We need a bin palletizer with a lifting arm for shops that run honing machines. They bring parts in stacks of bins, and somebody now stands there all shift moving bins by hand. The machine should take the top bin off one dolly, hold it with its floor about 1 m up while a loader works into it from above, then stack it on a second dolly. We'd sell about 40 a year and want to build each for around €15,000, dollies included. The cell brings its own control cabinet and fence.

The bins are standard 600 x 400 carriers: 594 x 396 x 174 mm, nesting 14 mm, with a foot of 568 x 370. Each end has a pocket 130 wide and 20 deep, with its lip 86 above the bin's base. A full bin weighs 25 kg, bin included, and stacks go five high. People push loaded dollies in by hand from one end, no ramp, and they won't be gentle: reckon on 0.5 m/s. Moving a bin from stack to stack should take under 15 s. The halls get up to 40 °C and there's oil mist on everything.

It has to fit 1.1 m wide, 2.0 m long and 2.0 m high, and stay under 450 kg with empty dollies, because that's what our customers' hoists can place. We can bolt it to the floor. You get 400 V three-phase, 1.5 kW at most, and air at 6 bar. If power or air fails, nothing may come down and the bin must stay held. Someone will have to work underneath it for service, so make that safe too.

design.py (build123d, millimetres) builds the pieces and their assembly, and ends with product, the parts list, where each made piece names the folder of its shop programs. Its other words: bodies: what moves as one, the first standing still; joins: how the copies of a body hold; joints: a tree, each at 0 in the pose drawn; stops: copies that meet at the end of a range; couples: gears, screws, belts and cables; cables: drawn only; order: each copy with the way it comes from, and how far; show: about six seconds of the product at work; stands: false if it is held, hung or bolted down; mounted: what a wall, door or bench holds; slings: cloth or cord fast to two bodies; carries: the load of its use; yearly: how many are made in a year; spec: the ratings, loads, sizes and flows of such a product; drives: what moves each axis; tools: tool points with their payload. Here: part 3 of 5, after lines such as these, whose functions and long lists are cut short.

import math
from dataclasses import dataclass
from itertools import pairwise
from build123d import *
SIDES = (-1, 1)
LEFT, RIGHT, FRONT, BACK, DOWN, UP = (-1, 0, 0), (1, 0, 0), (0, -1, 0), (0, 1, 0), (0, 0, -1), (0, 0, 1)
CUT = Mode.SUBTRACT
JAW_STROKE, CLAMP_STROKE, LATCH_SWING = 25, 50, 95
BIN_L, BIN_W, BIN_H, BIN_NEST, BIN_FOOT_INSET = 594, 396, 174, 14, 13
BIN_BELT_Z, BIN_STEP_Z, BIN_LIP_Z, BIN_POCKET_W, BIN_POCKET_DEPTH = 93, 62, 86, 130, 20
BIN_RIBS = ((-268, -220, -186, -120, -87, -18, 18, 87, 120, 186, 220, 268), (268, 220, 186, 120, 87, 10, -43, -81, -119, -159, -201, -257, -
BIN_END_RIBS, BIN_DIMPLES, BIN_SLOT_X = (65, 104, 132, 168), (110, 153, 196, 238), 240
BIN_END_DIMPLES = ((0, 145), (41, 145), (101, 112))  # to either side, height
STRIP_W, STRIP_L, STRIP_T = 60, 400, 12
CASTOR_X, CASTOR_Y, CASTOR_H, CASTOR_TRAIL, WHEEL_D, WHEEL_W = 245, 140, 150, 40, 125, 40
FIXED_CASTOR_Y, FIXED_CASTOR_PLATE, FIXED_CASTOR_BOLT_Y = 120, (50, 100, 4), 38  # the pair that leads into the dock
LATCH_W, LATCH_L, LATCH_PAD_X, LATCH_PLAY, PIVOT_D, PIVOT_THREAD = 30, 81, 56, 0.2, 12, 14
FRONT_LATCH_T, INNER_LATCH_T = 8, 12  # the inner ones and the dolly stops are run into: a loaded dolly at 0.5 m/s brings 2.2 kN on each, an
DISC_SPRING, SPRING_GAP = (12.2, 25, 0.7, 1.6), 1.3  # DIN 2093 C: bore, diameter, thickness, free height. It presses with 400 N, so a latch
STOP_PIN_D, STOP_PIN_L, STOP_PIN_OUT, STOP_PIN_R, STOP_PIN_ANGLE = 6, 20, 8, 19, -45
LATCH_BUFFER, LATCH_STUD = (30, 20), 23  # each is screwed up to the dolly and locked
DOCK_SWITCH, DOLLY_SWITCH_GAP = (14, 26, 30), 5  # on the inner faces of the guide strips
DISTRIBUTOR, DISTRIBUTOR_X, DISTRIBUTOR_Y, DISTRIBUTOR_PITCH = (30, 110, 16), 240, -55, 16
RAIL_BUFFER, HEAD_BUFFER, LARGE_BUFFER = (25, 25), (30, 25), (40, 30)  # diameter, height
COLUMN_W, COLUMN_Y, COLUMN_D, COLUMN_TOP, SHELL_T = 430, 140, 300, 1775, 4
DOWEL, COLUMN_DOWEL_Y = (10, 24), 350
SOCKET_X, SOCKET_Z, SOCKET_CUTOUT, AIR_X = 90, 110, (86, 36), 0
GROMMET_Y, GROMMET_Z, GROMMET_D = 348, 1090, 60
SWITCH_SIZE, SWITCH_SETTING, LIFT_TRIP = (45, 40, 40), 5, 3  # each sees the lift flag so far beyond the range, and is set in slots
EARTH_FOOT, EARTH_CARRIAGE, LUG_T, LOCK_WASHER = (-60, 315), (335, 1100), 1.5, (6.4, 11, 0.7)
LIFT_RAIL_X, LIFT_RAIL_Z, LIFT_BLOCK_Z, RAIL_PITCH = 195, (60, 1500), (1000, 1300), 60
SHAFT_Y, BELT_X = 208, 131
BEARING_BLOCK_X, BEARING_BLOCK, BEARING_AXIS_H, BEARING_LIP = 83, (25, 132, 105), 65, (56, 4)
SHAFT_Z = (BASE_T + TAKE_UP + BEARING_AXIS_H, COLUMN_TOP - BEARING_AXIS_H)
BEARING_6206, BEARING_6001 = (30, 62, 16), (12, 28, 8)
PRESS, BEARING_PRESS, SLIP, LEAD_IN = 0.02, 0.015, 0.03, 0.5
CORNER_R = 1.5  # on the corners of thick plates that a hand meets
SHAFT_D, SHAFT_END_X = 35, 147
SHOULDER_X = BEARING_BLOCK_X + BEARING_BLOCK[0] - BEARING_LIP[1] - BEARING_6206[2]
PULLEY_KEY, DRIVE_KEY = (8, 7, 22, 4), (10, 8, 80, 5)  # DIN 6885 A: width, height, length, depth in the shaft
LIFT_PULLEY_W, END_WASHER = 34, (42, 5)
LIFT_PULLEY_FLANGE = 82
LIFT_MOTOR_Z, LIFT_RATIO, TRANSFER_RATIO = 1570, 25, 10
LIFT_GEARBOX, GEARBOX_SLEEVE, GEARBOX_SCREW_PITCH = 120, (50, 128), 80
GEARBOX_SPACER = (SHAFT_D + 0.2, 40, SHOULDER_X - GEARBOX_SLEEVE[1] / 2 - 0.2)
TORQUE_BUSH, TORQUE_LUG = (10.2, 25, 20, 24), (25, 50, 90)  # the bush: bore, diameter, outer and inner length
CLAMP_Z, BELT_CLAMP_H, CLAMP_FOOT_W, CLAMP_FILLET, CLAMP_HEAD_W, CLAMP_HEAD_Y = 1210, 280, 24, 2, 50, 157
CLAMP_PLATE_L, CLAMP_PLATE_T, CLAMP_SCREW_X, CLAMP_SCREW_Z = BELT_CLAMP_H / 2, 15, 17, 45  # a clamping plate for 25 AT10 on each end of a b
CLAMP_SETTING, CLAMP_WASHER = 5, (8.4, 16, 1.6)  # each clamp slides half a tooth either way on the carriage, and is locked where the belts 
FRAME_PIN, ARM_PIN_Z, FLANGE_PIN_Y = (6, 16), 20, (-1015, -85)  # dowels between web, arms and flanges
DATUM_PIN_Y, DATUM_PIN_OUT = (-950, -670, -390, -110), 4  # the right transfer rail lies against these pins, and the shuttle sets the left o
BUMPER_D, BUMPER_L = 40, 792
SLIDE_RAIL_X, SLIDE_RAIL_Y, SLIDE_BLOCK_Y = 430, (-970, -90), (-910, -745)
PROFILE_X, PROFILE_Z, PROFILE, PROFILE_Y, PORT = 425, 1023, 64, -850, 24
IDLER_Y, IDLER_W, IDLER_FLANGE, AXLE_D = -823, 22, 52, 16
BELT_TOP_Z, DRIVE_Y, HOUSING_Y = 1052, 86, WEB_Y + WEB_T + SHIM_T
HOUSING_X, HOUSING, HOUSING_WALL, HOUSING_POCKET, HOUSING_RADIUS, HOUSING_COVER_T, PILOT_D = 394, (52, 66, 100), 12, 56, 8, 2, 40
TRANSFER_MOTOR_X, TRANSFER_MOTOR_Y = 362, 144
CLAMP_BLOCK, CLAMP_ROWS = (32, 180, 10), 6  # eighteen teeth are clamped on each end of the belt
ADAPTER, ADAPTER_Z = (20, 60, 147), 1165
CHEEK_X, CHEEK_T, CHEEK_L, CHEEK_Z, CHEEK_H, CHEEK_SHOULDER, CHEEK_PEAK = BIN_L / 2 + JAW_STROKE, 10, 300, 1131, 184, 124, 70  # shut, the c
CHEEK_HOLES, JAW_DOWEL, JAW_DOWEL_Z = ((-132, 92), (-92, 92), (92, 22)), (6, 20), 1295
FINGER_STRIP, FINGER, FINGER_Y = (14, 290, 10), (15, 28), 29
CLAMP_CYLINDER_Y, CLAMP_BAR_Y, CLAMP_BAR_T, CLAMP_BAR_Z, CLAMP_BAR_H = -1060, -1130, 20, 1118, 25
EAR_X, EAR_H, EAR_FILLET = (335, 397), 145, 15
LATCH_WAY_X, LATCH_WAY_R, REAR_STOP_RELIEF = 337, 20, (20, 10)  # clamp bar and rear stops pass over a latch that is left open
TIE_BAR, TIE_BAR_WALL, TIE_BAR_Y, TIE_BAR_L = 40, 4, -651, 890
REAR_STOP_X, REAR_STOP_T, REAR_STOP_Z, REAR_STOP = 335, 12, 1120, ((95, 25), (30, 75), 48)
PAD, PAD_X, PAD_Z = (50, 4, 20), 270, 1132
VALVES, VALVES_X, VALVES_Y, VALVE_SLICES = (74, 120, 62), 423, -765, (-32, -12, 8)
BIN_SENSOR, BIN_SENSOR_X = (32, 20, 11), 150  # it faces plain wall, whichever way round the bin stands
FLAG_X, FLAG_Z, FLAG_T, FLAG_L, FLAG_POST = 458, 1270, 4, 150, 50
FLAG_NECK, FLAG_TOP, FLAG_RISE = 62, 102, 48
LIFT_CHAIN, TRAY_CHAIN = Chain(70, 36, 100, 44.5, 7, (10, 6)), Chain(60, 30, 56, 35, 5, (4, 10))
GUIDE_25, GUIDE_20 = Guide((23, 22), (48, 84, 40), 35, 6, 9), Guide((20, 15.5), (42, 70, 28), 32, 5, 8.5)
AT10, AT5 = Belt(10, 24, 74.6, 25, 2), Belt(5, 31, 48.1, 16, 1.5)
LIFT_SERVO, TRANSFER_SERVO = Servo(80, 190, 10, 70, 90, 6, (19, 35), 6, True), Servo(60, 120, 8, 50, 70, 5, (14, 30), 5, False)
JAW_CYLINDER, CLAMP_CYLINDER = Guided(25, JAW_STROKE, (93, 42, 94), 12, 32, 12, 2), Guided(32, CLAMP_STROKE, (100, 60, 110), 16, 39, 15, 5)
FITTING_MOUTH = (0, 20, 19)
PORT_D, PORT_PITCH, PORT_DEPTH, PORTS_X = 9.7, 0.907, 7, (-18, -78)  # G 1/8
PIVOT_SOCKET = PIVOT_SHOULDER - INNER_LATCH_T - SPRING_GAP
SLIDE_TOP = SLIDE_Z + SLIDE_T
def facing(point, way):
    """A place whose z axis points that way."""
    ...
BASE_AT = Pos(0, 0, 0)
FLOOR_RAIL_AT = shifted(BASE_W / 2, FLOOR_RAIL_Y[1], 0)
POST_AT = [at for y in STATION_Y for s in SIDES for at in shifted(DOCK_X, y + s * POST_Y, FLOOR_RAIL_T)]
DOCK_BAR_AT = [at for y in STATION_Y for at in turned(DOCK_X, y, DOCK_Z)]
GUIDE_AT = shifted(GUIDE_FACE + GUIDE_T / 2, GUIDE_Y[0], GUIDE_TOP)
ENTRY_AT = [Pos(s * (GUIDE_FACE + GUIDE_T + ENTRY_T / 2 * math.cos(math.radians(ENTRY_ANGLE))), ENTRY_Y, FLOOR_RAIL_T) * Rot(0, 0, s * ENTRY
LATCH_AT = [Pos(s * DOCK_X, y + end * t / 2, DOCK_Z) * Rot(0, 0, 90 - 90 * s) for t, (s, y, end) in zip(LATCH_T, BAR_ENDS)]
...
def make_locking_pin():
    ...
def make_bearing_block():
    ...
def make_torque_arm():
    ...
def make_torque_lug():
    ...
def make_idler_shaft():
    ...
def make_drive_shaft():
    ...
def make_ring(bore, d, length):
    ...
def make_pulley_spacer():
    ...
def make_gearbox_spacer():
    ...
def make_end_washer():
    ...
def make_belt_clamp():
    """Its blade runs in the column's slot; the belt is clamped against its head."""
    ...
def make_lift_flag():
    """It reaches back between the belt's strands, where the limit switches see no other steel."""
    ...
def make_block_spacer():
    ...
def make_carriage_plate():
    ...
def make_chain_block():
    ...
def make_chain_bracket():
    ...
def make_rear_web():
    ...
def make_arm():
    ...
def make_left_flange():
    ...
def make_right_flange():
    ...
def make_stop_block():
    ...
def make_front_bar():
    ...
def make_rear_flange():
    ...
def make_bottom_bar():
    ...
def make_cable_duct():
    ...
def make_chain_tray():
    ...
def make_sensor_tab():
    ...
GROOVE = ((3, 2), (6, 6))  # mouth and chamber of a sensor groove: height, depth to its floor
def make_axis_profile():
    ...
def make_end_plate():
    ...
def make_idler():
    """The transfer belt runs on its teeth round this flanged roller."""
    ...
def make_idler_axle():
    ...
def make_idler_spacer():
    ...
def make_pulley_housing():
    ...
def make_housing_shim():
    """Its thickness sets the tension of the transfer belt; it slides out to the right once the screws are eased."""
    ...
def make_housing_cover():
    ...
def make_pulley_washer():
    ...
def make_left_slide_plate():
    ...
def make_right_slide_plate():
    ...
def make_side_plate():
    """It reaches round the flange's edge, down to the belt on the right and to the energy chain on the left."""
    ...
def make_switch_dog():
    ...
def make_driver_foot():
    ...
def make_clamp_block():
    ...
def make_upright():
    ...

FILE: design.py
def make_jaw_adapter():
    t, width, height = ADAPTER
    with BuildPart() as adapter:
        block((0, t), span(width), (0, height))
        clear(adapter, ADAPTER_AT[1], ADAPTER_SCREWS[1])
        tap(adapter, ADAPTER_AT[1], CHEEK_SCREWS[1], through=t)
        rounds(JAW_DOWEL[0] - PRESS, [facing((0, 0, JAW_DOWEL_Z - ADAPTER_Z), RIGHT)], 0, t, CUT)
    return adapter.part


def make_cheek():
    with BuildPart() as cheek:
        with BuildSketch(Plane.YZ):
            Polygon(*mirrored([(CHEEK_L / 2, 0), (CHEEK_L / 2, CHEEK_SHOULDER), (CHEEK_PEAK / 2, CHEEK_H)]), align=None)
            with Locations(*[(-y, z) for y, z in CHEEK_HOLES]):
                Circle(CLEARANCE[5] / 2, mode=CUT)
            with Locations((0, JAW_DOWEL_Z - CHEEK_Z)):
                Circle((JAW_DOWEL[0] + PRESS) / 2, mode=CUT)
        extrude(amount=CHEEK_T)
        clear(cheek, CHEEK_AT[1], CHEEK_SCREWS[1])
        tap(cheek, CHEEK_AT[1], FINGER_SCREWS[1])
    return cheek.part


def make_finger_strip():
    """Its two fingers go under the lip of the bin's end pocket, and carry the bin by their shape."""
    (width, length, t), (reach, finger) = FINGER_STRIP, FINGER
    with BuildPart() as strip:
        with BuildSketch():
            Rectangle(width, length, align=(Align.MIN, Align.CENTER))
            with Locations(*[(0, y) for y in both(FINGER_Y)]):
                Polygon((0, -finger / 2), (0, finger / 2), (3 - reach, finger / 2), (-reach, finger / 2 - 3), (-reach, 3 - finger / 2), (3 - reach, -finger / 2), align=None)
        extrude(amount=-t)
        clear(strip, CHEEK_AT[1], FINGER_SCREWS[1])
    return strip.part


def make_clamp_bar():
    inner, outer = EAR_X
    with BuildPart() as bar:
        with BuildSketch(Plane.XZ) as outline:
            Polygon(*mirrored([(outer, 0), (outer, EAR_H), (inner, EAR_H), (inner, CLAMP_BAR_H)]), align=None)
            fillet([v for v in outline.vertices() if abs(v.Y - CLAMP_BAR_H) < 0.1], EAR_FILLET)
            with Locations(*[(x, 0) for x in both(LATCH_WAY_X)]):
                Circle(LATCH_WAY_R, mode=CUT)
            fillet([v for v in outline.vertices() if round(v.Y) in (0, EAR_H)], CORNER_R)
        extrude(amount=CLAMP_BAR_T)
        clear(bar, CLAMP_BAR_AT, EAR_SCREWS)
    return bar.part


def make_tie_bar():
    with BuildPart() as bar:
        with BuildSketch(Plane.YZ):
            Rectangle(TIE_BAR, TIE_BAR)
            Rectangle(TIE_BAR - 2 * TIE_BAR_WALL, TIE_BAR - 2 * TIE_BAR_WALL, mode=CUT)
        extrude(amount=TIE_BAR_L / 2, both=True)
        clear(bar, TIE_BAR_AT, TIE_BAR_SCREWS)
        tap(bar, TIE_BAR_AT, BIN_SENSOR_SCREWS, through=TIE_BAR_WALL)
        rounds(COUNTERBORE[6], near(bar.part, TIE_BAR_AT, TIE_BAR_SCREWS.faces), 1, TIE_BAR, CUT)  # for the key
    return bar.part


def make_rear_stop():
    (foot_l, foot_h), (post_w, post_h), arm = REAR_STOP
    seat = SLIDE_TOP - REAR_STOP_Z
    with BuildPart() as stop:
        with BuildSketch(Plane.XZ):
            Polygon((-REAR_STOP_RELIEF[0], 0), (0, REAR_STOP_RELIEF[1]), (0, seat), (arm, seat), (arm, post_h), (-post_w, post_h), (-post_w, foot_h), (-foot_l, foot_h), (-foot_l, 0), align=None)
        extrude(amount=REAR_STOP_T / 2, both=True)
        tap(stop, REAR_STOP_AT[1], REAR_STOP_SCREWS[1])
    return stop.part


def make_pad():
    with BuildPart() as pad:
        with BuildSketch(Plane.XZ):
            RectangleRounded(PAD[0], PAD[2], 3)
        extrude(amount=PAD[1] / 2, both=True)
    return pad.part


def make_cable_flag():
    """The loop of hoses and leads above the right gripper is tied to it."""
    neck, top, rise = FLAG_NECK, FLAG_TOP, FLAG_RISE
    with BuildPart() as flag:
        extrude(folded(Plane.XY, ((-FLAG_POST, 0), (0, 0), (0, FLAG_L)), FLAG_T), amount=top + rise, dir=UP)
        with BuildSketch(Plane.YZ.offset(-FLAG_POST)):
            Polygon((0, 0), (2 * FLAG_T, 0), (2 * FLAG_T, neck), (FLAG_L, neck), (FLAG_L, top + rise), (20, top), (0, top), align=None)
        extrude(amount=FLAG_POST, mode=Mode.INTERSECT)
        block((-2 * FLAG_T - 4, 0), (0, 2 * FLAG_T), (0, neck), CUT)
        rounds(7, [facing((0, y, neck + 14), RIGHT) for y in (FLAG_L - 50, FLAG_L - 25)], 0, -FLAG_T, CUT)
        clear(flag, FLAG_AT, FLAG_SCREWS)
    return flag.part


# ---------------------------------------------------------------- bought parts

HERE = [Pos()]


def make_screw(name):
    kind, size = name.rsplit(" M", 1)
    d, length = map(int, size.split("x"))
    head_d, head_h, key = HEADS[kind][d]
    with BuildPart() as screw:
        if kind == "Bolt":
            with BuildSketch():
                RegularPolygon(head_d / 2, 6, major_radius=False)
            extrude(amount=head_h)
        else:
            crown = (head_d / 2, head_h / 6), (key * 0.7, head_h)
            flank = crown if kind == "Button screw" else ((head_d / 2, 0.9 * head_h), (head_d / 2 - 0.1 * head_h, head_h))
            revolve(half_section((0, 0), (head_d / 2, 0), *flank, (0, head_h)), Axis.Z)
            with BuildSketch(Plane.XY.offset(head_h)):
                RegularPolygon(key / 2, 6, major_radius=False)
            extrude(amount=-0.55 * head_h, mode=CUT)
        rounds(d, HERE, 0, -length)
    return screw.part


def screwed(name):
    screw = make_screw(name)
    return [at * screw for at in SCREW_PLACES[name]]


def make_nut(d, flats, height):
    with BuildPart() as nut:
        with BuildSketch():
            RegularPolygon(flats / 2, 6, major_radius=False)
            Circle(d / 2, mode=CUT)
        extrude(amount=height)
    return nut.part


def make_dowel(d, length):
    with BuildPart() as pin:
        rounds(d, HERE, 0, length)
        chamfer(pin.edges().filter_by(GeomType.CIRCLE), d / 10)
    return pin.part


def make_shoulder_bolt(latch_t, sunk=0):
    shoulder = latch_t + SPRING_GAP
    with BuildPart() as bolt:
        with BuildSketch(Plane.XY.offset(shoulder)):
            RegularPolygon(17 / 2, 6, major_radius=False)
        extrude(amount=7)
        rounds(PIVOT_D - SLIP, HERE, -sunk, shoulder)
        rounds(10, HERE, -sunk, -sunk - PIVOT_THREAD)
    return bolt.part


def make_friction_washer():
    bore, d, t, height = DISC_SPRING
    with BuildPart() as washer:
        revolve(half_section((bore / 2, height), (bore / 2, height - t), (d / 2, 0), (d / 2, t)), Axis.Z)
    return washer.part


def make_buffer(d, height, thread, stud):
    with BuildPart() as buffer:
        rounds(d, HERE, 0, height)
        fillet(buffer.edges().sort_by(Axis.Z)[-1], d / 10)
        rounds(thread, HERE, 0, -stud)
    return buffer.part


def make_torque_bush():
    """Rubber bonded between two steel sleeves."""
    bore, d, outer, inner = TORQUE_BUSH
    with BuildPart() as bush:
        rounds(d, HERE, *span(outer))
        chamfer(bush.edges().filter_by(GeomType.CIRCLE), LEAD_IN)
        rounds(bore + 6, HERE, *span(inner))
        rounds(bore, HERE, *span(inner), CUT)
    return bush.part


def make_key(width, height, length, depth):
    with BuildPart() as key:
        with BuildSketch(Plane.XY.offset(-depth)):
            SlotOverall(length, width)
        extrude(amount=height)
    return key.part


def make_fork(offset, cheek):
    """A castor's two cheeks, their bridge and the axle."""
    inside = WHEEL_W / 2 + 2
    with BuildPart() as fork:
        with BuildSketch(Plane.YZ):
            Polygon(*cheek, align=None)
        extrude(amount=inside + 3, both=True)
        block(span(2 * inside), span(200), (max(z for _, z in cheek) - 4, -CASTOR_H), CUT)
        rounds(12, [facing(offset, RIGHT)], -inside, inside)
        with BuildSketch(Plane(offset, z_dir=RIGHT).offset(inside + 3), Plane(offset, z_dir=LEFT).offset(inside + 3)):
            RegularPolygon(6.5, 6, major_radius=False)
        extrude(amount=6)
    return fork.part


def make_castor_fork():
    """Its direction lock is set at the dock's mouth, so that it stays in line when the dolly is pulled back out."""
    _, y, z = WHEEL_OFFSET
    with BuildPart() as fork:
        add(make_fork(WHEEL_OFFSET, ((30, -12), (-34, -12), (y - 12, z), (y - 8, z - 11), (y + 8, z - 11), (28, -34))))
        rounds(64, HERE, 0, -12)
        rounds(12, HERE, 0, STRIP_T)
        block(span(24), (-56, -28), (-12, -9))  # the lock's lever
    return fork.part


def make_fixed_castor_fork():
    (width, length, t), z = FIXED_CASTOR_PLATE, FIXED_WHEEL_OFFSET[2]
    with BuildPart() as fork:
        add(make_fork(FIXED_WHEEL_OFFSET, mirrored([(8, z - 11), (13, z), (26, 0)])))
        block(span(width), span(length), (-t, 0))
        clear(fork, FIXED_CASTOR_AT[0], CASTOR_BOLTS[0])
    return fork.part


def make_castor_wheel():
    r, w = WHEEL_D / 2, WHEEL_W / 2
    half = [(6.05, w + 1.5), (16, w + 1.5), (20, w - 8), (r - 18, w - 8), (r - 14, w), (r - 4, w), (r - 1, w - 3), (r, 1)]
    with BuildPart() as wheel:
        revolve(half_section(*half, *((x, -z) for x, z in reversed(half))), Axis.Z)
    return wheel.part


def make_bin():
    """Small load carrier: a ribbed upper wall, a plain band below it, and a pocket for the fingers in each end."""
    wall, rib = 10, 3
    with BuildPart() as box:
        for inset, z0, z1 in ((BIN_FOOT_INSET, 0, BIN_NEST), (3, BIN_NEST, BIN_STEP_Z), (0, BIN_STEP_Z, BIN_BELT_Z), (wall, BIN_BELT_Z, BIN_H - 15), (3, BIN_H - 15, BIN_H - rib), (0, BIN_H - rib, BIN_H)):
            with BuildSketch(Plane.XY.offset(z0)):
                RectangleRounded(BIN_L - 2 * inset, BIN_W - 2 * inset, max(14 - inset, 4))
            extrude(amount=z1 - z0)
        chamfer(box.edges().group_by(Axis.Z)[0], 2.5)
        with BuildSketch(Plane.XY.offset(BIN_BELT_Z)):
            with Locations(*[(x, s * (BIN_W - wall - 2) / 2) for s, ribs in zip(SIDES, BIN_RIBS) for x in ribs]):
                Rectangle(rib, wall + 1)
            with Locations(*[(x, y) for x in both((BIN_L - wall - 2) / 2) for y in both(*BIN_END_RIBS)]):
                Rectangle(wall + 1, rib)
            with Locations(*[(x, 0) for x in both((BIN_L - wall - 4) / 2)]):
                Rectangle(wall + 1, BIN_POCKET_W)
        extrude(amount=BIN_H - rib - BIN_BELT_Z)
        for inset, z0 in ((BIN_POCKET_DEPTH + 3, 4), (12.5, BIN_H - BIN_NEST)):
            with BuildSketch(Plane.XY.offset(z0)):
                RectangleRounded(BIN_L - 2 * inset, BIN_W - 2 * min(inset, 16), 4)
            extrude(amount=BIN_H, mode=CUT)
        ends = [Plane((s * BIN_L / 2, 0, 0), (0, s, 0), (s, 0, 0)) for s in SIDES]
        with BuildSketch(*ends):
            Polygon(*mirrored([(BIN_POCKET_W / 2, -1), (BIN_POCKET_W / 2, BIN_BELT_Z), (BIN_POCKET_W / 2 - 18, BIN_LIP_Z)]), align=None)
        extrude(amount=-BIN_POCKET_DEPTH, mode=CUT)
        with BuildSketch(*ends):
            with Locations((0, 42)):
                Rectangle(40, 36)
        extrude(amount=-30, mode=CUT)
        for across, height in BIN_END_DIMPLES:
            rounds(5, [facing((s * BIN_L / 2, y, height), (s, 0, 0)) for s in SIDES for y in set(both(across))], 0, -wall - 3, CUT)
        flanks = [Plane((0, s * BIN_W / 2, 0), (-s, 0, 0), (0, s, 0)) for s in SIDES]
        with BuildSketch(*flanks):
            with Locations(*[(x, BIN_H - 21) for x in both(BIN_SLOT_X)]):
                SlotOverall(28, 8)
        extrude(amount=-20, mode=CUT)
        with BuildSketch(*flanks):
            with Locations(*[(x, BIN_BELT_Z - 13) for x in both(*BIN_DIMPLES)]):
                Circle(4)
        extrude(amount=-8, mode=CUT)
    return box.part


def make_bumper():
    """Foam edge protector, open by a quarter for the front bar's corner."""
    with BuildPart() as bumper:
        with BuildSketch(Plane.YZ):
            with Locations((3, 2)):
                Circle(BUMPER_D / 2)
            Rectangle(BUMPER_D, BUMPER_D, align=Align.MIN, mode=CUT)
        extrude(amount=BUMPER_L / 2, both=True)
    return bumper.part


def rail_section(guide, play=0):
    w, h = guide.rail[0] / 2 + play, guide.rail[1] + play
    with BuildSketch(Plane.XZ) as section:
        Polygon(*mirrored([(w, 0), (w, 0.3 * h), (w - 3, 0.45 * h), (w - 3, 0.6 * h), (w, 0.75 * h), (w, h - 1), (w - 1, h)]), align=None)
    return section.sketch


def make_rail(guide, limits, at, screws):
    with BuildPart() as rail:
        extrude(rail_section(guide), amount=(limits[1] - limits[0]) / 2, both=True)
        clear(rail, at, screws)
    return rail.part


def make_block(guide, at, screws):
    """A ball rail's block, with the ball return and wiper at each end."""
    (width, length, height), cap = guide.block, 10
    with BuildPart() as body:
        block(span(width), span(length - 2 * cap), (5.5, height))
        block(span(width - 1), span(length), (6, height - 1))
        extrude(rail_section(guide, 0.08), amount=length, both=True, mode=CUT)
        tap(body, at, screws, through=8)
    return body.part


def make_bearing_ring(size, outer):
    """The outer ring with balls and seals, or the inner ring."""
    bore, d, width = size
    split = bore + 0.32 * (d - bore)
    with BuildPart() as ring:
        if outer:
            inside, lip = split / 2 + 0.05, d / 2 - 0.11 * (d - bore)
            revolve(half_section((inside, 0.3), (lip, 0.3), (lip, 0), (d / 2, 0), (d / 2, width), (lip, width), (lip, width - 0.3), (inside, width - 0.3)), Axis.Z)
        else:
            revolve(half_section((bore / 2, 0), (split / 2, 0), (split / 2, width), (bore / 2, width)), Axis.Z)
    return ring.part

def make_pulley(belt, width, flange_d, bore, key):
    """A flanged timing pulley along x, with its keyway up."""
    axis, gap = [facing((0, 0, 0), RIGHT)], belt.pitch / 4
    with BuildPart() as pulley:
        with BuildSketch(Plane.YZ):
            Circle(belt.tip_d / 2)
            with PolarLocations(belt.tip_d / 2, belt.teeth):
                Polygon((-gap, -gap), (0.5, -1.5 * gap), (0.5, 1.5 * gap), (-gap, gap), align=None, mode=CUT)
        extrude(amount=width / 2 - 2, both=True)
        for s in SIDES:
            rounds(flange_d, axis, s * (width / 2 - 2), s * width / 2)
        rounds(bore, axis, -width, width, CUT)
        block(span(width), span(key[0] + SLIP), (0, bore / 2 + key[1] - key[3] + 0.3), CUT)
    return pulley.part


def make_belt(belt, centres):
    """The belt's back, with its steel cords; the teeth are left off."""
    with BuildPart() as loop:
        with BuildSketch(Plane.YZ):
            SlotCenterToCenter(centres, belt.tip_d + 2 * belt.back, rotation=90)
            SlotCenterToCenter(centres, belt.tip_d, rotation=90, mode=CUT)
        extrude(amount=belt.width / 2, both=True)
    return loop.part


def make_clamp_plate(belt, size, at, threaded, *screws):
    """A toothed plate that holds a belt's end, or both."""
    width, length, t = size
    with BuildPart() as plate:
        block(span(width), span(length), (0, t))
        block(span(belt.width + 0.4), span(length), (0, belt.back + 0.2), CUT)
        with Locations(*[(0, y, belt.back) for y in row(span(length + 20 - belt.pitch), belt.pitch)]):
            Box(belt.width + 0.4, belt.pitch / 2, belt.pitch / 2, mode=CUT)
        if threaded:
            tap(plate, at, *screws, through=t)
        else:
            clear(plate, at, *screws)
    return plate.part


def motor_zones(servo):
    """Where stator, brake and encoder lie along a servo: (from, to) behind its flange."""
    encoder = (8 - servo.length, 28 - servo.length)
    brake = (encoder[1] + 8, encoder[1] + 38)
    return (brake[1 if servo.brake else 0] + 6, -22), brake, encoder


def motor_plug(servo, side):
    """The mouth of the power (-1) or the encoder (1) plug."""
    return side * 15, servo.frame / 2 + 14, 20 - servo.length


def make_motor_case(servo):
    corners = [Pos(p) for p in grid(both(on_circle(servo.circle)), both(on_circle(servo.circle)), 0)]
    with BuildPart() as case:
        with BuildSketch():
            RectangleRounded(servo.frame, servo.frame, 4)
        extrude(amount=-servo.length)
        rounds(servo.pilot, HERE, 0, 3)
        rounds(3 * servo.screw, corners, -servo.flange_t, -servo.length, CUT)
        for at in corners:
            x, y, _ = at.position
            block((x, 2 * x), (y - math.copysign(1.4 * servo.screw, y), 2 * y), (-servo.flange_t, -servo.length), CUT)
        rounds(CLEARANCE[servo.screw], corners, 0, -servo.flange_t, CUT)
        rounds(0.82 * servo.frame, HERE, -14, 4 - servo.length, CUT)
        rounds(servo.shaft[0] + 0.1, HERE, 3, -14, CUT)
        for side in SIDES:
            x, y, z = motor_plug(servo, side)
            rounds(22, [Pos(x, y, z)], 0, 40)
            block(both(9, about=x), (servo.frame / 2 - 1, y), (z + 20, z + 38))
    return case.part


def make_motor_ring(servo, zone):
    """Stator (0), brake (1) or encoder (2)."""
    start, end = motor_zones(servo)[zone]
    with BuildPart() as ring:
        rounds(0.82 * servo.frame, HERE, start, end)
        rounds(servo.frame / 2 + 1 if zone == 0 else servo.shaft[0] + 1, HERE, start, end, CUT)
    return ring.part


def make_motor_rotor(servo):
    with BuildPart() as rotor:
        rounds(servo.shaft[0], HERE, 6 - servo.length, servo.shaft[1])
        rounds(servo.frame / 2, HERE, *motor_zones(servo)[0])
        block((0, servo.shaft[0] / 2 + servo.key / 2 - 0.5), span(servo.key), (8, servo.shaft[1] - 3))
    return rotor.part


INPUT_BEARING = (14, 24)


def make_lift_gearbox():
    axis, flange = [facing((0, 0, 0), RIGHT)], LIFT_MOTOR_Z - SHAFT_Z[1]
    with BuildPart() as case:
        block(span(LIFT_GEARBOX), span(LIFT_GEARBOX), span(LIFT_GEARBOX))
        chamfer(case.edges().filter_by(Axis.X), 5)
        rounds(100, HERE, -LIFT_GEARBOX / 2, flange + 18)
        block(span(90), span(90), (flange, flange + 18))
        rounds(GEARBOX_SLEEVE[0] + 0.2, axis, -LIFT_GEARBOX, LIFT_GEARBOX, CUT)
        rounds(92, axis, -30, 42, CUT)
        rounds(42, HERE, flange, 0, CUT)
        rounds(2 * LIFT_SERVO.shaft[0] + 8.1, HERE, flange + INPUT_BEARING[0] - 0.1, flange + INPUT_BEARING[1] + 0.1, CUT)
        rounds(LIFT_SERVO.pilot + SLIP, HERE, flange, flange + 4, CUT)
        tap(case, SHAFT_AT[1], GEARBOX_SCREWS, LIFT_MOTOR_SCREWS)
    return case.part


def make_lift_gearbox_output():
    axis = [facing((0, 0, 0), RIGHT)]
    with BuildPart() as sleeve:
        rounds(GEARBOX_SLEEVE[0], axis, *span(GEARBOX_SLEEVE[1]))
        rounds(90, axis, 21, 41.8)
        rounds(70, axis, -29.8, -22)
        rounds(SHAFT_D, axis, -LIFT_GEARBOX, LIFT_GEARBOX, CUT)
        block(span(2 * LIFT_GEARBOX), span(DRIVE_KEY[0] + SLIP), (0, SHAFT_D / 2 + DRIVE_KEY[1] - DRIVE_KEY[3] + 0.3), CUT)
    return sleeve.part


def make_gearbox_input(servo, reach):
    """The input shaft with its keyed hub, from the motor's flange."""
    d, length, key = *servo.shaft, servo.key
    with BuildPart() as shaft:
        rounds(2 * d, HERE, 6, length + 4)
        rounds(2 * d + 8, HERE, *INPUT_BEARING)
        rounds(d, HERE, length + 4, reach)
        rounds(d, HERE, 0, length + 1, CUT)
        block((0, d / 2 + key / 2 + 0.2), span(key + SLIP), (0, length + 1), CUT)
    return shaft.part


TRANSFER_GEARBOX, OUTPUT_D, OUTPUT_KEY = 62, 14, (5, 5, 16, 3)


def make_transfer_gearbox():
    output, reach = [facing((0, 0, 0), RIGHT)], TRANSFER_MOTOR_Y - DRIVE_Y
    x = TRANSFER_MOTOR_X - HOUSING_X
    neck = [facing((x, 0, 0), BACK)]
    with BuildPart() as case:
        block((2 * x, 0), span(TRANSFER_GEARBOX), span(TRANSFER_GEARBOX))
        chamfer(case.edges().filter_by(Axis.X), 3)
        rounds(PILOT_D, output, 0, 3)
        rounds(54, neck, TRANSFER_GEARBOX / 2, reach - 12)
        block(both(TRANSFER_SERVO.frame / 2, about=x), (reach - 12, reach), span(TRANSFER_SERVO.frame))
        rounds(17.1, output, -56, 3, CUT)
        rounds(42, output, x - 17, x + 16, CUT)
        rounds(30, neck, 0, reach, CUT)
        rounds(2 * TRANSFER_SERVO.shaft[0] + 8.1, neck, reach - INPUT_BEARING[0] + 0.1, reach - INPUT_BEARING[1] - 0.1, CUT)
        rounds(TRANSFER_SERVO.pilot + SLIP, neck, reach - 4, reach, CUT)
        tap(case, HOUSING_AT, TRANSFER_GEARBOX_SCREWS)
        tap(case, HOUSING_AT, TRANSFER_MOTOR_SCREWS, through=12)
    return case.part


def make_transfer_gearbox_output():
    """The output shaft with its bevel wheel and its key."""
    axis, middle, wheel = [facing((0, 0, 0), RIGHT)], PROFILE_X - HOUSING_X, TRANSFER_MOTOR_X - HOUSING_X
    with BuildPart() as shaft:
        rounds(17, axis, -55.9, middle - IDLER_W / 2)
        rounds(40, axis, wheel + 7.3, wheel + 15.8)
        rounds(24, axis, wheel - 16.8, wheel - 10)
        rounds(OUTPUT_D, axis, 0, middle + IDLER_W / 2 - 0.5)
        block(both(OUTPUT_KEY[2] / 2, about=middle), span(OUTPUT_KEY[0]), (4, OUTPUT_D / 2 + OUTPUT_KEY[1] - OUTPUT_KEY[3]))
        tap(shaft, HOUSING_AT, TRANSFER_PULLEY_SCREW)
    return shaft.part


CHAIN_WALL, CHAIN_PIN_D, CHAIN_FLOOR = 7, 8, 7


def chain_pins(kind):
    """From the moving end round a half turn below the origin to the fixed end."""
    moving = [(-kind.radius, k * kind.pitch) for k in range(kind.strands[0], 0, -1)]
    bend = [(-kind.radius * math.cos(a), -kind.radius * math.sin(a)) for a in (k * math.pi / kind.bend for k in range(kind.bend + 1))]
    fixed = [(kind.radius, k * kind.pitch) for k in range(1, kind.strands[1] + 1)]
    return [Vector(0, y, z) for y, z in moving + bend + fixed]


def make_chain(kind):
    pins = chain_pins(kind)
    with BuildPart() as chain:
        for k, (a, b) in enumerate(pairwise(pins)):
            link, odd = Plane((a + b) / 2, b - a, RIGHT), k % 2
            with BuildSketch(link.offset(kind.width / 2 - 6 - odd), link.offset(-kind.width / 2 + odd)):
                SlotCenterToCenter(kind.pitch, kind.height - 2 * odd - 1)
            extrude(amount=6)
            if 0 < k < len(pins) - 2:
                with Locations(link):
                    with Locations(*[(0, y) for y in both(kind.height / 2 - 3.5)]):
                        Box(0.4 * kind.pitch, 3, kind.width - 6)
        rounds(CHAIN_PIN_D + 0.1, [facing(pin, RIGHT) for pin in (pins[0], pins[-1])], -kind.width, kind.width, CUT)
    return chain.part


def chain_ends(kind, at):
    """The places of the moving and of the fixed end bracket."""
    pins = chain_pins(kind)
    return [at * Pos(pins[0]), at * Pos(pins[-1]) * Rot(0, 0, 180)]


def make_chain_end(kind, at, screws):
    """An end bracket with threaded inserts; the last link hangs on its studs."""
    inside, floor = kind.width / 2 - CHAIN_WALL, -kind.height / 2
    with BuildPart() as end:
        block(span(2 * inside), (floor, -floor - 6), (-kind.pitch - 2, 8))
        block(span(2 * inside - 4), (floor + CHAIN_FLOOR, -floor), span(4 * kind.pitch), CUT)
        for s in SIDES:
            rounds(CHAIN_PIN_D, [facing((0, 0, 0), RIGHT)], s * inside, s * (kind.width / 2 - 1))
        tap(end, at, screws, through=CHAIN_FLOOR)
    return end.part


def make_cylinder_body(kind, at, mount, through):
    """A guided cylinder that strokes along x from its front face."""
    length, width, height = kind.body
    axes = [facing((0, 0, z), RIGHT) for z in (0, *both(kind.rod_z))]
    with BuildPart() as body:
        block((-length, 0), span(width), span(height))
        chamfer(body.edges().filter_by(Axis.X), 2)
        for y in both(width / 2):
            for z in both(7):
                block((-length, 0), both(4, about=y), both(2.5, about=z), CUT)
        rounds(kind.bore, axes[:1], -12, -12 - kind.stroke - 12.2, CUT)
        rounds(kind.rod_d - 3.9, axes[:1], 0, -12, CUT)
        rounds(kind.rod_d + 0.1, axes[1:], 0, -length, CUT)
        rounds(kind.rod_d + 8, axes, 0, -2, CUT)
        rounds(PORT_D, [Pos(x, 0, height / 2) for x in PORTS_X], 0, -PORT_DEPTH, CUT)
        (clear if through else tap)(body, at, mount)
    return body.part


def make_cylinder_slide(kind, out, at, screws):
    """Yoke, guide rods, piston rod and piston, so far out of their stroke."""
    _, width, height = kind.body
    axes, back = [facing((0, 0, z), RIGHT) for z in (0, *both(kind.rod_z))], kind.gap + out
    piston = out - kind.stroke - 12.1
    with BuildPart() as slide:
        block((back, back + kind.yoke_t), span(width - 2), span(height - 4))
        rounds(kind.rod_d, axes[1:], back, out - kind.body[0] + 2)
        rounds(kind.rod_d - 4, axes[:1], back, piston)
        rounds(kind.bore - 0.1, axes[:1], piston, piston - 12)
        tap(slide, at, screws, through=kind.yoke_t)
    return slide.part


def sensor_place(kind, at, side):
    return at * Pos(-kind.body[0] / 2, side * kind.body[1] / 2, 7)


def make_cylinder_sensor():
    with BuildPart() as sensor:
        block(span(60), span(8), span(5))
    return sensor.part


def make_fitting():
    """One-way flow control, with a push-in mouth for 6 mm hose."""
    with BuildPart() as fitting:
        with BuildSketch():
            RegularPolygon(6.5, 6, major_radius=False)
        extrude(amount=8)
        revolve(half_section((0, -PORT_DEPTH + 1), (PORT_D / 2, -PORT_DEPTH + 1), (PORT_D / 2, 4), (6, 4), (6, 11), (7.5, 11), (7.5, 28), (3, 29), (3, 36), (0, 36)), Axis.Z)
        rounds(11, [facing(FITTING_MOUTH, BACK)], 0, -FITTING_MOUTH[1])
    return fitting.part


def make_valve_terminal():
    """Three valves with their check blocks, a pressure switch, silencers, a field bus node and the inputs on one manifold."""
    width, length, height = VALVES
    with BuildPart() as valves:
        block(span(width), span(length), (0, 6))
        block(span(width), span(length - 28), (6, height - 16))
        for y in VALVE_SLICES:
            block(span(width - 6), both(9, about=y), (height - 16, height))
        block(span(width), (20, length / 2 - 14), (height - 16, height))
        clear(valves, VALVES_AT, VALVE_SCREWS)
    return valves.part


def make_groove_switch():
    (mouth, lip), (chamber, floor) = GROOVE
    with BuildPart() as switch:
        block((-floor, -lip), span(32), span(chamber))
        block((-lip, 0), span(32), span(mouth))
        block((0, 6), span(32), span(8))
    return switch.part


def make_dock_switch():
    """It looks up at a shut latch, or at a dolly's frame; its plug points down."""
    width, length, height = DOCK_SWITCH
    with BuildPart() as switch:
        block((-width, 0), span(length), (-height, 0))
        rounds(8, [Pos(-width / 2, 0, -height)], 0, -DOCK_PLUG_L)
        clear(switch, LATCH_SWITCH_AT[1], DOCK_SWITCH_SCREWS[1])
    return switch.part


DOCK_PLUG_L, DISTRIBUTOR_PORTS = 10, [(2 - k) * DISTRIBUTOR_PITCH for k in range(len(DOCK_SWITCH_AT[1]))]


def make_distributor():
    """Five M8 sockets for the switches on one side of the dock, and one cable to the column."""
    width, length, height = DISTRIBUTOR
    with BuildPart() as box:
        block(span(width), span(length), (0, height))
        chamfer(box.edges().filter_by(Axis.Z), 3)
        rounds(9, [Pos(0, y, height) for y in DISTRIBUTOR_PORTS], 0, DOCK_PLUG_L)
        clear(box, DISTRIBUTOR_AT[1], DISTRIBUTOR_SCREWS)
    return box.part


def make_groove_plug():
    """An M8 plug for a switch's lead, on a slot nut."""
    (mouth, lip), (chamber, floor) = GROOVE
    with BuildPart() as plug:
        block((-floor, -lip), span(14), span(chamber))
        block((-lip, 0), span(14), span(mouth))
        revolve(Plane.ZY * half_section((0, 0), (7, 0), (7, -8), (5, -8), (5, -14), (6.5, -14), (6.5, -24), (0, -24)), Axis.X)
    return plug.part


def make_tip_sensor():
    """It looks down from the arm's tip, and stops the lift if something stands in the way."""
    with BuildPart() as sensor:
        block((-11, 0), span(22), (-14, 32))
        rounds(8, [Pos(-5.5, 0, -14)], 0, -8)
        clear(sensor, TIP_SENSOR_AT, TIP_SENSOR_SCREWS)
    return sensor.part


def make_bin_sensor():
    """It looks forward at the bin's rear wall: it finds the top of a stack, and watches the bin that is carried."""
    width, depth, height = BIN_SENSOR
    with BuildPart() as sensor:
        block(span(width), span(depth), (0, height))
        rounds(8, [facing((0, -depth / 2, height / 2), FRONT)], 0, 2)
        clear(sensor, BIN_SENSOR_AT, BIN_SENSOR_SCREWS)
    return sensor.part


def make_limit_switch():
    length, width, height = SWITCH_SIZE
    with BuildPart() as switch:
        block((0, length), span(width), span(height))
        chamfer(switch.edges().filter_by(Axis.X), 3)
        rounds(12, [facing((length / 2, width / 2, 0), BACK)], 0, 14)
        tap(switch, SWITCH_AT[0], SWITCH_SCREWS)
    return switch.part


def make_socket():
    """Bulkhead housing of a size 16 B industrial connector, with its insert."""
    with BuildPart() as socket:
        with BuildSketch(Plane.XZ):
            RectangleRounded(116, 44, 4)
        extrude(amount=-5)
        with BuildSketch(Plane.XZ):
            RectangleRounded(SOCKET_CUTOUT[0] + 6, SOCKET_CUTOUT[1] + 6, 4)
        extrude(amount=-28)
        block(span(SOCKET_CUTOUT[0] - 6), (-18, 0), span(SOCKET_CUTOUT[1] - 4))
        block(span(SOCKET_CUTOUT[0] - 4), (12, 28), span(SOCKET_CUTOUT[1] - 2), CUT)
        with Locations(Plane.XZ.offset(-18)):
            with GridLocations(9, 16, 8, 2):
                Cylinder(1.25, 12)
        clear(socket, SOCKET_AT[1], SOCKET_SCREWS)
    return socket.part


def make_air_inlet():
    with BuildPart() as inlet:
        with BuildSketch():
            RegularPolygon(9.5, 6, major_radius=False)
        extrude(amount=6)
        rounds(12, HERE, 0, -16)
        rounds(15, HERE, 6, 22)
        rounds(8, HERE, -16, 22, CUT)
    return inlet.part


def make_grommet():
    r = GROMMET_D / 2
    with BuildPart() as grommet:
        revolve(half_section((r - 4, 2), (r + 3, 2), (r + 3, 0), (r, 0), (r, -SHELL_T), (r + 1, -SHELL_T), (r + 1, -SHELL_T - 2), (r - 4, -SHELL_T - 2)), Axis.Z)
    return grommet.part


LUG_MOUTH = (26, 0, 4)


def make_earth_lug():
    with BuildPart() as lug:
        with BuildSketch():
            Circle(6)
            Rectangle(14, 7, align=(Align.MIN, Align.CENTER))
            Circle(CLEARANCE[6] / 2, mode=CUT)
        extrude(amount=LUG_T)
        rounds(7, [facing(LUG_MOUTH, RIGHT)], 0, -14)
    return lug.part


CLIP_EYE = (-4, 0, 8)


def make_cable_clip():
    with BuildPart() as clip:
        block((-10, 14), span(16), (0, 2))
        rounds(16, [facing(CLIP_EYE, RIGHT)], -6, 4)
        rounds(12, [facing(CLIP_EYE, RIGHT)], -6, 4, CUT)
        clear(clip, CLIP_AT[0], CLIP_SCREWS)
    return clip.part


def placed(piece, places):
    return [at * piece for at in places]


LIFT_CLAMP_PLATE, TRANSFER_CLAMP_PLATE = (CLAMP_HEAD_W, CLAMP_PLATE_L, CLAMP_PLATE_T), CLAMP_BLOCK
TRANSFER_CLAMP_PLATE_AT = CLAMP_BLOCK_AT * Rot(180, 0, 0)
BEARING_AT = [end * Pos(SHOULDER_X, 0, 0) * ALONG_X for end in SHAFT_ENDS]
IDLER_BEARING_AT = [IDLER_AT * Pos(0, 0, z) for z in (-IDLER_W / 2, IDLER_W / 2 - BEARING_6001[2])]
CHAIN_END_AT, TRAY_CHAIN_END_AT = chain_ends(LIFT_CHAIN, CHAIN_AT), chain_ends(TRAY_CHAIN, TRAY_CHAIN_AT)
LOCK_NUT_AT = [face * Pos(0, 0, -screws.grip) for screws in (BASE_LEVELLERS, RAIL_LEVELLERS) for face in screws.faces]
TAKE_UP_NUT_AT = [face * Pos(0, 0, -BEARING_BLOCK[2]) * Rot(180, 0, 0) for face in LOWER_BEARING_SCREWS.faces]
FRAME_PIN_AT = [at * Pos(0, 0, -FRAME_PIN[1] / 2) for at in ARM_PIN_AT + FLANGE_PIN_AT] + [at * Pos(0, 0, DATUM_PIN_OUT - FRAME_PIN[1]) for at in DATUM_PIN_AT]
CYLINDER_SENSOR_AT = [sensor_place(JAW_CYLINDER, at, s) for at, s in zip(JAW_CYLINDER_AT, SIDES)] + [sensor_place(CLAMP_CYLINDER, at, s) for at, s in zip(CLAMP_CYLINDER_AT, SIDES)]

if __name__ == "__main__":
    latch, pad, locating_pin, wheel, dock_switch = make_inner_latch(), make_pad(), make_dowel(STOP_PIN_D, STOP_PIN_L), make_castor_wheel(), make_dock_switch()
    assembly = Compound(children=[
        BASE_AT * make_base_plate(),  # Base plate-1
        FLOOR_RAIL_AT[0] * make_left_floor_rail(),  # Left floor rail-1
        FLOOR_RAIL_AT[1] * make_right_floor_rail(),  # Right floor rail-1
        *placed(make_dock_post(), POST_AT),  # Dock post
        *placed(make_dock_bar(), DOCK_BAR_AT[1:3]),  # Dock bar
        *placed(make_mirrored_dock_bar(), DOCK_BAR_AT[::3]),  # Mirrored dock bar
        GUIDE_AT[0] * make_guide_strip(),  # Guide strip-1
        GUIDE_AT[1] * make_switch_strip(),  # Switch strip-1
        *placed(make_entry_plate(), ENTRY_AT),  # Entry plate
        *placed(make_front_latch(), LATCH_AT[:2]),  # Front latch
        *placed(latch, LATCH_AT[2:6]),  # Inner latch
        *placed(latch, LATCH_AT[6:]),  # Dolly stop
        *placed(make_shoulder_bolt(FRONT_LATCH_T), PIVOT_AT[:2]),  # Shoulder bolt
        *placed(make_shoulder_bolt(INNER_LATCH_T, PIVOT_SOCKET), PIVOT_AT[2:]),  # Long shoulder bolt
        *placed(make_friction_washer(), DISC_SPRING_AT),  # Friction washer
        *placed(locating_pin, STOP_PIN_AT),  # Stop pin
        *placed(make_buffer(*LATCH_BUFFER, 8, LATCH_STUD), LATCH_PAD_AT),  # Latch buffer
        *placed(make_nut(8, 13, 6.8), LATCH_NUT_AT),  # Buffer nut
        *placed(dock_switch, LATCH_SWITCH_AT),  # Latch switch
        *placed(dock_switch, DOLLY_SWITCH_AT),  # Dolly switch
        *placed(make_distributor(), DISTRIBUTOR_AT),  # Distributor
        *placed(make_buffer(*LARGE_BUFFER, 10, 16), FOOT_BUFFER_AT),  # Foot buffer
        *placed(make_long_angle(), LONG_ANGLE_AT),  # Long angle
        *placed(make_short_angle(), SHORT_ANGLE_AT),  # Short angle
        *placed(make_castor_strip(), STRIP_AT),  # Castor strip
        *placed(make_bin_locator(), LOCATOR_AT),  # Bin locator
        *placed(make_castor_fork(), CASTOR_AT),  # Castor fork
        *placed(wheel, [at * ALONG_X for at in WHEEL_AT[:4]]),  # Castor wheel
        *placed(make_fixed_castor_fork(), FIXED_CASTOR_AT),  # Fixed castor fork
        *placed(wheel, [at * ALONG_X for at in WHEEL_AT[4:]]),  # Fixed castor wheel
        *placed(make_bin(), BIN_AT),  # Bin
        SHELL_AT * make_column_shell(),  # Column shell-1
        RAIL_BAR_AT[0] * make_rail_bar(),  # Rail bar-1
        RAIL_BAR_AT[1] * make_datum_rail_bar(),  # Datum rail bar-1
        FOOT_AT * make_foot_plate(),  # Foot plate-1
        TOP_FLANGE_AT * make_top_flange(),  # Top flange-1
        *placed(make_bulkhead(), BULKHEAD_AT),  # Bulkhead
        TOP_AT * make_top_plate(),  # Top plate-1
        *placed(make_dowel(*DOWEL), [at * Pos(0, 0, -DOWEL[1] / 2) for at in FOOT_DOWEL_AT + TOP_DOWEL_AT + FRAME_DOWEL_AT]),  # Dowel
        COVER_AT * make_front_cover(),  # Front cover-1
        *placed(make_slot_strip(), SLOT_STRIP_AT),  # Slot strip
        KEEPER_AT * make_pin_keeper(),  # Pin keeper-1
        *placed(make_earth_lug(), EARTH_AT),  # Earth lug
        *placed(make_ring(*LOCK_WASHER), [at * Pos(0, 0, LUG_T) for at in EARTH_AT]),  # Toothed washer
        *placed(make_hatch(), HATCH_AT),  # Hatch
        SOCKET_AT[0] * make_socket(),  # Power inlet-1
        SOCKET_AT[1] * make_socket(),  # Signal inlet-1
        AIR_INLET_AT * make_air_inlet(),  # Air inlet-1
        *placed(make_nut(12, 18, 6), [*LOCK_NUT_AT, AIR_INLET_AT * Pos(0, 0, -SHELL_T) * Rot(180, 0, 0)]),  # Thin nut
        GROMMET_AT * make_grommet(),  # Grommet-1
        *placed(make_limit_switch(), SWITCH_AT),  # Lift limit switch
        *placed(make_head_plate(), HEAD_AT),  # Head plate
        *placed(make_head_block(), HEAD_BLOCK_AT),  # Head block
        *placed(make_buffer(*HEAD_BUFFER, 8, 10), HEAD_BUFFER_AT),  # Head buffer
        CAP_AT * make_head_cap(),  # Head cap-1
        BRACKET_AT * make_pin_bracket(),  # Pin bracket-1
        HOLDER_AT * make_pin_holder(),  # Pin holder-1
        PIN_AT * make_locking_pin(),  # Locking pin-1
        *placed(make_nut(10, 16, 5), TAKE_UP_NUT_AT),  # Take-up nut
        *placed(make_bearing_block(), BEARING_BLOCK_AT),  # Bearing block
        SHAFT_AT[0] * make_idler_shaft(),  # Idler shaft-1
        SHAFT_AT[1] * make_drive_shaft(),  # Drive shaft-1
        *placed(make_bearing_ring(BEARING_6206, False), BEARING_AT),  # Shaft bearing inner
        *placed(make_bearing_ring(BEARING_6206, True), BEARING_AT),  # Shaft bearing outer
        *placed(make_pulley_spacer(), [at * Pos(0, 0, BEARING_6206[2]) for at in BEARING_AT]),  # Pulley spacer
        *placed(make_key(*PULLEY_KEY), [end * Pos(BELT_X, 0, BEARING_6206[0] / 2) for end in SHAFT_ENDS[1:]]),  # Pulley key
        *placed(make_pulley(AT10, LIFT_PULLEY_W, LIFT_PULLEY_FLANGE, BEARING_6206[0], PULLEY_KEY), [end * Pos(BELT_X, 0, 0) for end in SHAFT_ENDS]),  # Lift pulley

        *placed(make_end_washer(), [end * Pos(BELT_X + LIFT_PULLEY_W / 2, 0, 0) * ALONG_X for end in SHAFT_ENDS]),  # End washer
        SHAFT_AT[1] * Pos(0, 0, SHAFT_D / 2) * make_key(*DRIVE_KEY),  # Drive key-1
        SHAFT_AT[1] * make_lift_gearbox(),  # Lift gearbox-1
        SHAFT_AT[1] * make_lift_gearbox_output(),  # Lift gearbox output-1
        *placed(make_gearbox_spacer(), [end * Pos(SHOULDER_X - GEARBOX_SPACER[2], 0, 0) * ALONG_X for end in SHAFT_ENDS[2:]]),  # Gearbox spacer
        TORQUE_ARM_AT * make_torque_arm(),  # Torque arm-1
        TORQUE_BUSH_AT * make_torque_bush(),  # Torque bush-1
        TORQUE_LUG_AT * make_torque_lug(),  # Torque lug-1
        LIFT_MOTOR_AT * make_gearbox_input(LIFT_SERVO, SHAFT_Z[1] - LIFT_MOTOR_Z - 26),  # Lift gearbox input-1
        LIFT_MOTOR_AT * make_motor_case(LIFT_SERVO),  # Lift motor-1
        LIFT_MOTOR_AT * make_motor_ring(LIFT_SERVO, 0),  # Lift stator-1
        LIFT_MOTOR_AT * make_motor_ring(LIFT_SERVO, 1),  # Lift brake-1
        LIFT_MOTOR_AT * make_motor_ring(LIFT_SERVO, 2),  # Lift encoder-1
        LIFT_MOTOR_AT * make_motor_rotor(LIFT_SERVO),  # Lift rotor-1
        *placed(make_belt(AT10, SHAFT_Z[1] - SHAFT_Z[0]), LIFT_BELT_AT),  # Lift belt
        *placed(make_rail(GUIDE_25, LIFT_RAIL_Z, LIFT_RAIL_AT[1], LIFT_RAIL_SCREWS), LIFT_RAIL_AT),  # Lift rail
        *placed(make_block(GUIDE_25, LIFT_BLOCK_AT[1], LIFT_BLOCK_SCREWS), LIFT_BLOCK_AT),  # Lift block
        *placed(make_belt_clamp(), BELT_CLAMP_AT),  # Belt clamp
        *placed(make_ring(*CLAMP_WASHER), [face * Pos(0, 0, -CLAMP_WASHER[2]) for face in BELT_CLAMP_SCREWS.faces]),  # Clamp washer
        LIFT_FLAG_AT * make_lift_flag(),  # Lift flag-1
        *placed(make_clamp_plate(AT10, LIFT_CLAMP_PLATE, LIFT_CLAMP_PLATE_AT[1], False, LIFT_BELT_SCREWS), LIFT_CLAMP_PLATE_AT),  # Lift clamping plate
        *placed(make_block_spacer(), BLOCK_SPACER_AT),  # Block spacer
        CARRIAGE_AT * make_carriage_plate(),  # Carriage plate-1
        CHAIN_BLOCK_AT * make_chain_block(),  # Chain block-1
        CHAIN_BRACKET_AT * make_chain_bracket(),  # Chain bracket-1
        CHAIN_AT * make_chain(LIFT_CHAIN),  # Lift chain-1
        *placed(make_chain_end(LIFT_CHAIN, CHAIN_END_AT[0], CHAIN_HEAD_SCREWS), CHAIN_END_AT),  # Lift chain end
        WEB_AT * make_rear_web(),  # Rear web-1
        *placed(make_arm(), ARM_AT),  # Arm
        FLANGE_AT[-1] * make_left_flange(),  # Left flange-1
        FLANGE_AT[1] * make_right_flange(),  # Right flange-1
        *placed(make_dowel(*FRAME_PIN), FRAME_PIN_AT),  # Frame pin
        *placed(make_stop_block(), STOP_BLOCK_AT),  # Stop block
        FRONT_BAR_AT * make_front_bar(),  # Front bar-1
        BUMPER_AT * make_bumper(),  # Bumper-1
        WEB_AT * make_rear_flange(),  # Rear flange-1
        BOTTOM_BAR_AT * make_bottom_bar(),  # Bottom bar-1
        DUCT_AT * make_cable_duct(),  # Cable duct-1
        *placed(make_cable_clip(), CLIP_AT),  # Cable clip
        TRAY_AT * make_chain_tray(),  # Chain tray-1
        TRAY_CHAIN_AT * make_chain(TRAY_CHAIN),  # Transfer chain-1
        *placed(make_chain_end(TRAY_CHAIN, TRAY_CHAIN_END_AT[0], CHAIN_DRIVER_SCREWS), TRAY_CHAIN_END_AT),  # Transfer chain end
        TAB_AT * make_sensor_tab(),  # Sensor tab-1
        TIP_SENSOR_AT * make_tip_sensor(),  # Tip sensor-1
        *placed(make_rail(GUIDE_20, SLIDE_RAIL_Y, SLIDE_RAIL_AT[1], SLIDE_RAIL_SCREWS), SLIDE_RAIL_AT),  # Transfer rail
        *placed(make_buffer(*RAIL_BUFFER, 6, 12), RAIL_BUFFER_AT),  # Rail buffer
        PROFILE_AT * make_axis_profile(),  # Axis profile-1
        PROFILE_AT * make_end_plate(),  # End plate-1
        IDLER_AT * make_idler(),  # Idler-1
        IDLER_AT * make_idler_axle(),  # Idler axle-1
        *placed(make_bearing_ring(BEARING_6001, False), IDLER_BEARING_AT),  # Idler bearing inner
        *placed(make_bearing_ring(BEARING_6001, True), IDLER_BEARING_AT),  # Idler bearing outer
        *placed(make_idler_spacer(), [at * Pos(0, 0, BEARING_6001[2]) for at in IDLER_BEARING_AT]),  # Idler spacer
        *placed(make_groove_switch(), LIMIT_AT),  # Transfer limit switch
        *placed(make_groove_plug(), PLUG_AT),  # Switch plug
        HOUSING_SHIM_AT * make_housing_shim(),  # Housing shim-1
        HOUSING_AT * make_pulley_housing(),  # Pulley housing-1
        HOUSING_COVER_AT * make_housing_cover(),  # Housing cover-1
        HOUSING_AT * make_transfer_gearbox(),  # Transfer gearbox-1
        HOUSING_AT * make_transfer_gearbox_output(),  # Transfer gearbox output-1
        TRANSFER_MOTOR_AT * make_gearbox_input(TRANSFER_SERVO, TRANSFER_MOTOR_Y - DRIVE_Y - 9.5),  # Transfer gearbox input-1
        TRANSFER_MOTOR_AT * make_motor_case(TRANSFER_SERVO),  # Transfer motor-1
        TRANSFER_MOTOR_AT * make_motor_ring(TRANSFER_SERVO, 0),  # Transfer stator-1
        TRANSFER_MOTOR_AT * make_motor_ring(TRANSFER_SERVO, 2),  # Transfer encoder-1
        TRANSFER_MOTOR_AT * make_motor_rotor(TRANSFER_SERVO),  # Transfer rotor-1
        TRANSFER_PULLEY_AT * make_pulley(AT5, IDLER_W, IDLER_FLANGE, OUTPUT_D, OUTPUT_KEY),  # Transfer pulley-1
        *placed(make_pulley_washer(), [TRANSFER_PULLEY_AT * ALONG_X * Pos(0, 0, IDLER_W / 2), IDLER_AT * Pos(0, 0, PROFILE / 2)]),  # Pulley washer
        TRANSFER_BELT_AT * make_belt(AT5, DRIVE_Y - IDLER_Y),  # Transfer belt-1
        *placed(make_block(GUIDE_20, SLIDE_BLOCK_AT[2], SLIDE_BLOCK_SCREWS[1]), SLIDE_BLOCK_AT),  # Transfer block
        SLIDE_AT[-1] * make_left_slide_plate(),  # Left slide plate-1
        SLIDE_AT[1] * make_right_slide_plate(),  # Right slide plate-1
        *placed(make_side_plate(), SIDE_PLATE_AT),  # Side plate
        *placed(make_driver_foot(), DRIVER_AT),  # Driver foot
        CLAMP_BLOCK_AT * make_clamp_block(),  # Clamp block-1
        DOG_AT * make_switch_dog(),  # Switch dog-1
        TRANSFER_CLAMP_PLATE_AT * make_clamp_plate(AT5, TRANSFER_CLAMP_PLATE, TRANSFER_CLAMP_PLATE_AT, True, TRANSFER_BELT_SCREWS, BELT_TAIL_SCREWS),  # Transfer clamping plate-1
        *placed(make_upright(), UPRIGHT_AT),  # Upright
        *placed(make_cylinder_body(JAW_CYLINDER, JAW_CYLINDER_AT[1], JAW_CYLINDER_SCREWS[1], True), JAW_CYLINDER_AT),  # Jaw cylinder
        *placed(make_cylinder_slide(JAW_CYLINDER, 0, JAW_CYLINDER_AT[1], ADAPTER_SCREWS[1]), JAW_CYLINDER_AT),  # Jaw yoke
        *placed(make_cylinder_body(CLAMP_CYLINDER, CLAMP_CYLINDER_AT[1], CLAMP_CYLINDER_SCREWS[1], False), CLAMP_CYLINDER_AT),  # Clamp cylinder
        *placed(make_cylinder_slide(CLAMP_CYLINDER, CLAMP_STROKE, CLAMP_CYLINDER_AT[1], EAR_SCREWS), CLAMP_CYLINDER_AT),  # Clamp yoke
        *placed(make_cylinder_sensor(), CYLINDER_SENSOR_AT),  # Cylinder switch
        *placed(make_fitting(), FITTING_AT),  # Flow control
        *placed(make_jaw_adapter(), ADAPTER_AT),  # Jaw adapter
        *placed(make_dowel(*JAW_DOWEL), JAW_DOWEL_AT),  # Jaw dowel
        *placed(make_cheek(), CHEEK_AT),  # Cheek
        *placed(make_finger_strip(), CHEEK_AT),  # Finger strip
        CLAMP_BAR_AT * make_clamp_bar(),  # Clamp bar-1
        TIE_BAR_AT * make_tie_bar(),  # Tie bar-1
        *placed(make_rear_stop(), REAR_STOP_AT),  # Rear stop
        *placed(pad, PAD_AT),  # Pad
        VALVES_AT * make_valve_terminal(),  # Valve terminal-1
        BIN_SENSOR_AT * make_bin_sensor(),  # Bin sensor-1
        FLAG_AT * make_cable_flag(),  # Cable flag-1
        *screwed("Bolt M8x16"),  # Bolt M8x16
        *screwed("Bolt M10x25"),  # Bolt M10x25
        *screwed("Bolt M10x130"),  # Bolt M10x130
        *screwed("Bolt M12x35"),  # Bolt M12x35
        *screwed("Button screw M4x6"),  # Button screw M4x6
        *screwed("Button screw M4x8"),  # Button screw M4x8
        *screwed("Button screw M4x10"),  # Button screw M4x10
        *screwed("Button screw M5x8"),  # Button screw M5x8
        *screwed("Button screw M5x10"),  # Button screw M5x10
        *screwed("Button screw M5x12"),  # Button screw M5x12
        *screwed("Screw M4x10"),  # Screw M4x10
        *screwed("Screw M4x16"),  # Screw M4x16
        *screwed("Screw M4x20"),  # Screw M4x20
        *screwed("Screw M4x25"),  # Screw M4x25
        *screwed("Screw M4x35"),  # Screw M4x35
        *screwed("Screw M5x12"),  # Screw M5x12
        *screwed("Screw M5x16"),  # Screw M5x16
        *screwed("Screw M5x20"),  # Screw M5x20
        *screwed("Screw M5x40"),  # Screw M5x40
        *screwed("Screw M6x10"),  # Screw M6x10
        *screwed("Screw M6x12"),  # Screw M6x12
        *screwed("Screw M6x16"),  # Screw M6x16
        *screwed("Screw M6x20"),  # Screw M6x20
        *screwed("Screw M6x25"),  # Screw M6x25
        *screwed("Screw M6x30"),  # Screw M6x30
        *screwed("Screw M6x50"),  # Screw M6x50
        *screwed("Screw M6x55"),  # Screw M6x55
        *screwed("Screw M6x60"),  # Screw M6x60
        *screwed("Screw M6x80"),  # Screw M6x80
        *screwed("Screw M8x16"),  # Screw M8x16
        *screwed("Screw M8x20"),  # Screw M8x20
        *screwed("Screw M8x25"),  # Screw M8x25
        *screwed("Screw M8x30"),  # Screw M8x30
        *screwed("Screw M8x40"),  # Screw M8x40
        *screwed("Screw M8x55"),  # Screw M8x55
        *screwed("Screw M10x30"),  # Screw M10x30
        *screwed("Screw M10x35"),  # Screw M10x35
        *screwed("Screw M10x45"),  # Screw M10x45
        *screwed("Screw M10x80"),  # Screw M10x80
        *screwed("Screw M10x120"),  # Screw M10x120
        *screwed("Screw M12x30"),  # Screw M12x30
    ])


# ---------------------------------------------------------------- product

def each(name, *numbers):
    """The names of these copies; of the first, if none is given."""
    return [f"{name}-{n}" for n in numbers or (1,)]


def pair(name):
    return each(name, 1, 2)


def first(name, count):
    return each(name, *range(1, count + 1))


def thread(d, place, depth, male=False, pitch=None):
    return {"male": male, "d": d, "pitch": pitch or PITCH[d], "from": list(place.position), "to": list((place * Pos(0, 0, -depth)).position)}


def threads(at, reach, *patterns, depth=None):
    """The tapped holes of a bought piece at at: those of these screws that begin within reach of its origin."""
    places = [(screws, at.inverse() * face * Pos(0, 0, -screws.grip)) for screws in patterns for face in screws.faces]
    return [thread(screws.d, place, depth or screws.thread) for screws, place in places if place.position.length < reach]


def ports(kind):
    return [thread(PORT_D, Pos(x, 0, kind.body[2] / 2), PORT_DEPTH, pitch=PORT_PITCH) for x in PORTS_X]


def made(material, finish, *names):
    return {name: {"folder": name.lower().replace(" ", "_"), "material": material, "finish": finish} for name in names}


def bought(name, material, finish, grams=None, **more):
    return {"bought": name, "material": material, "finish": finish, **({"grams": grams} if grams else {}), **more}


GREY, BLUE, HEAD_GREY = "#9da3a2 paint", "#0b6cb8 paint", "#8b9795 paint"
S235, S355, ALUMINIUM = "mild steel S235", "structural steel S355", "aluminium 6061-T6"
LIFT_MOTOR = "servo motor 80 frame 400 V 1 kW 3.2 Nm 3000 rpm, with 24 V brake 4.5 Nm and multiturn encoder"
TRANSFER_MOTOR = "servo motor 60 frame 400 V 400 W 1.27 Nm 3000 rpm, with multiturn encoder"
LIFT_REDUCER, TRANSFER_REDUCER = "bevel planetary gearbox 25:1, hollow shaft 35", "right-angle planetary gearbox 10:1, size 60"
LIFT_GUIDE, TRANSFER_GUIDE = "linear ball rail guide size 25, rail 1440 with two blocks", "linear ball rail guide size 20, rail 880 with two blocks"
JAW_UNIT, CLAMP_UNIT = "guided air cylinder 25 x 25, 6 bar", "guided air cylinder 32 x 50, 6 bar"
LIFT_CHAIN_UNIT, TRAY_CHAIN_UNIT = "energy chain 56 x 25, radius 100, with end brackets and strain relief", "energy chain 46 x 20, radius 56, with end brackets and strain relief"
CASTOR, FIXED_CASTOR = "swivel castor 125 x 40 with direction lock, stem M12", "fixed castor 125 x 40, plate with two holes"

PIECES = {
    **made(S235, GREY, "Base plate", "Left floor rail", "Right floor rail", "Dock post", "Dock bar", "Mirrored dock bar", "Guide strip", "Switch strip", "Entry plate",
           "Column shell", "Rail bar", "Datum rail bar", "Foot plate", "Top flange", "Bulkhead", "Pin keeper", "Chain bracket"),
    **made(ALUMINIUM, GREY, "Top plate"),
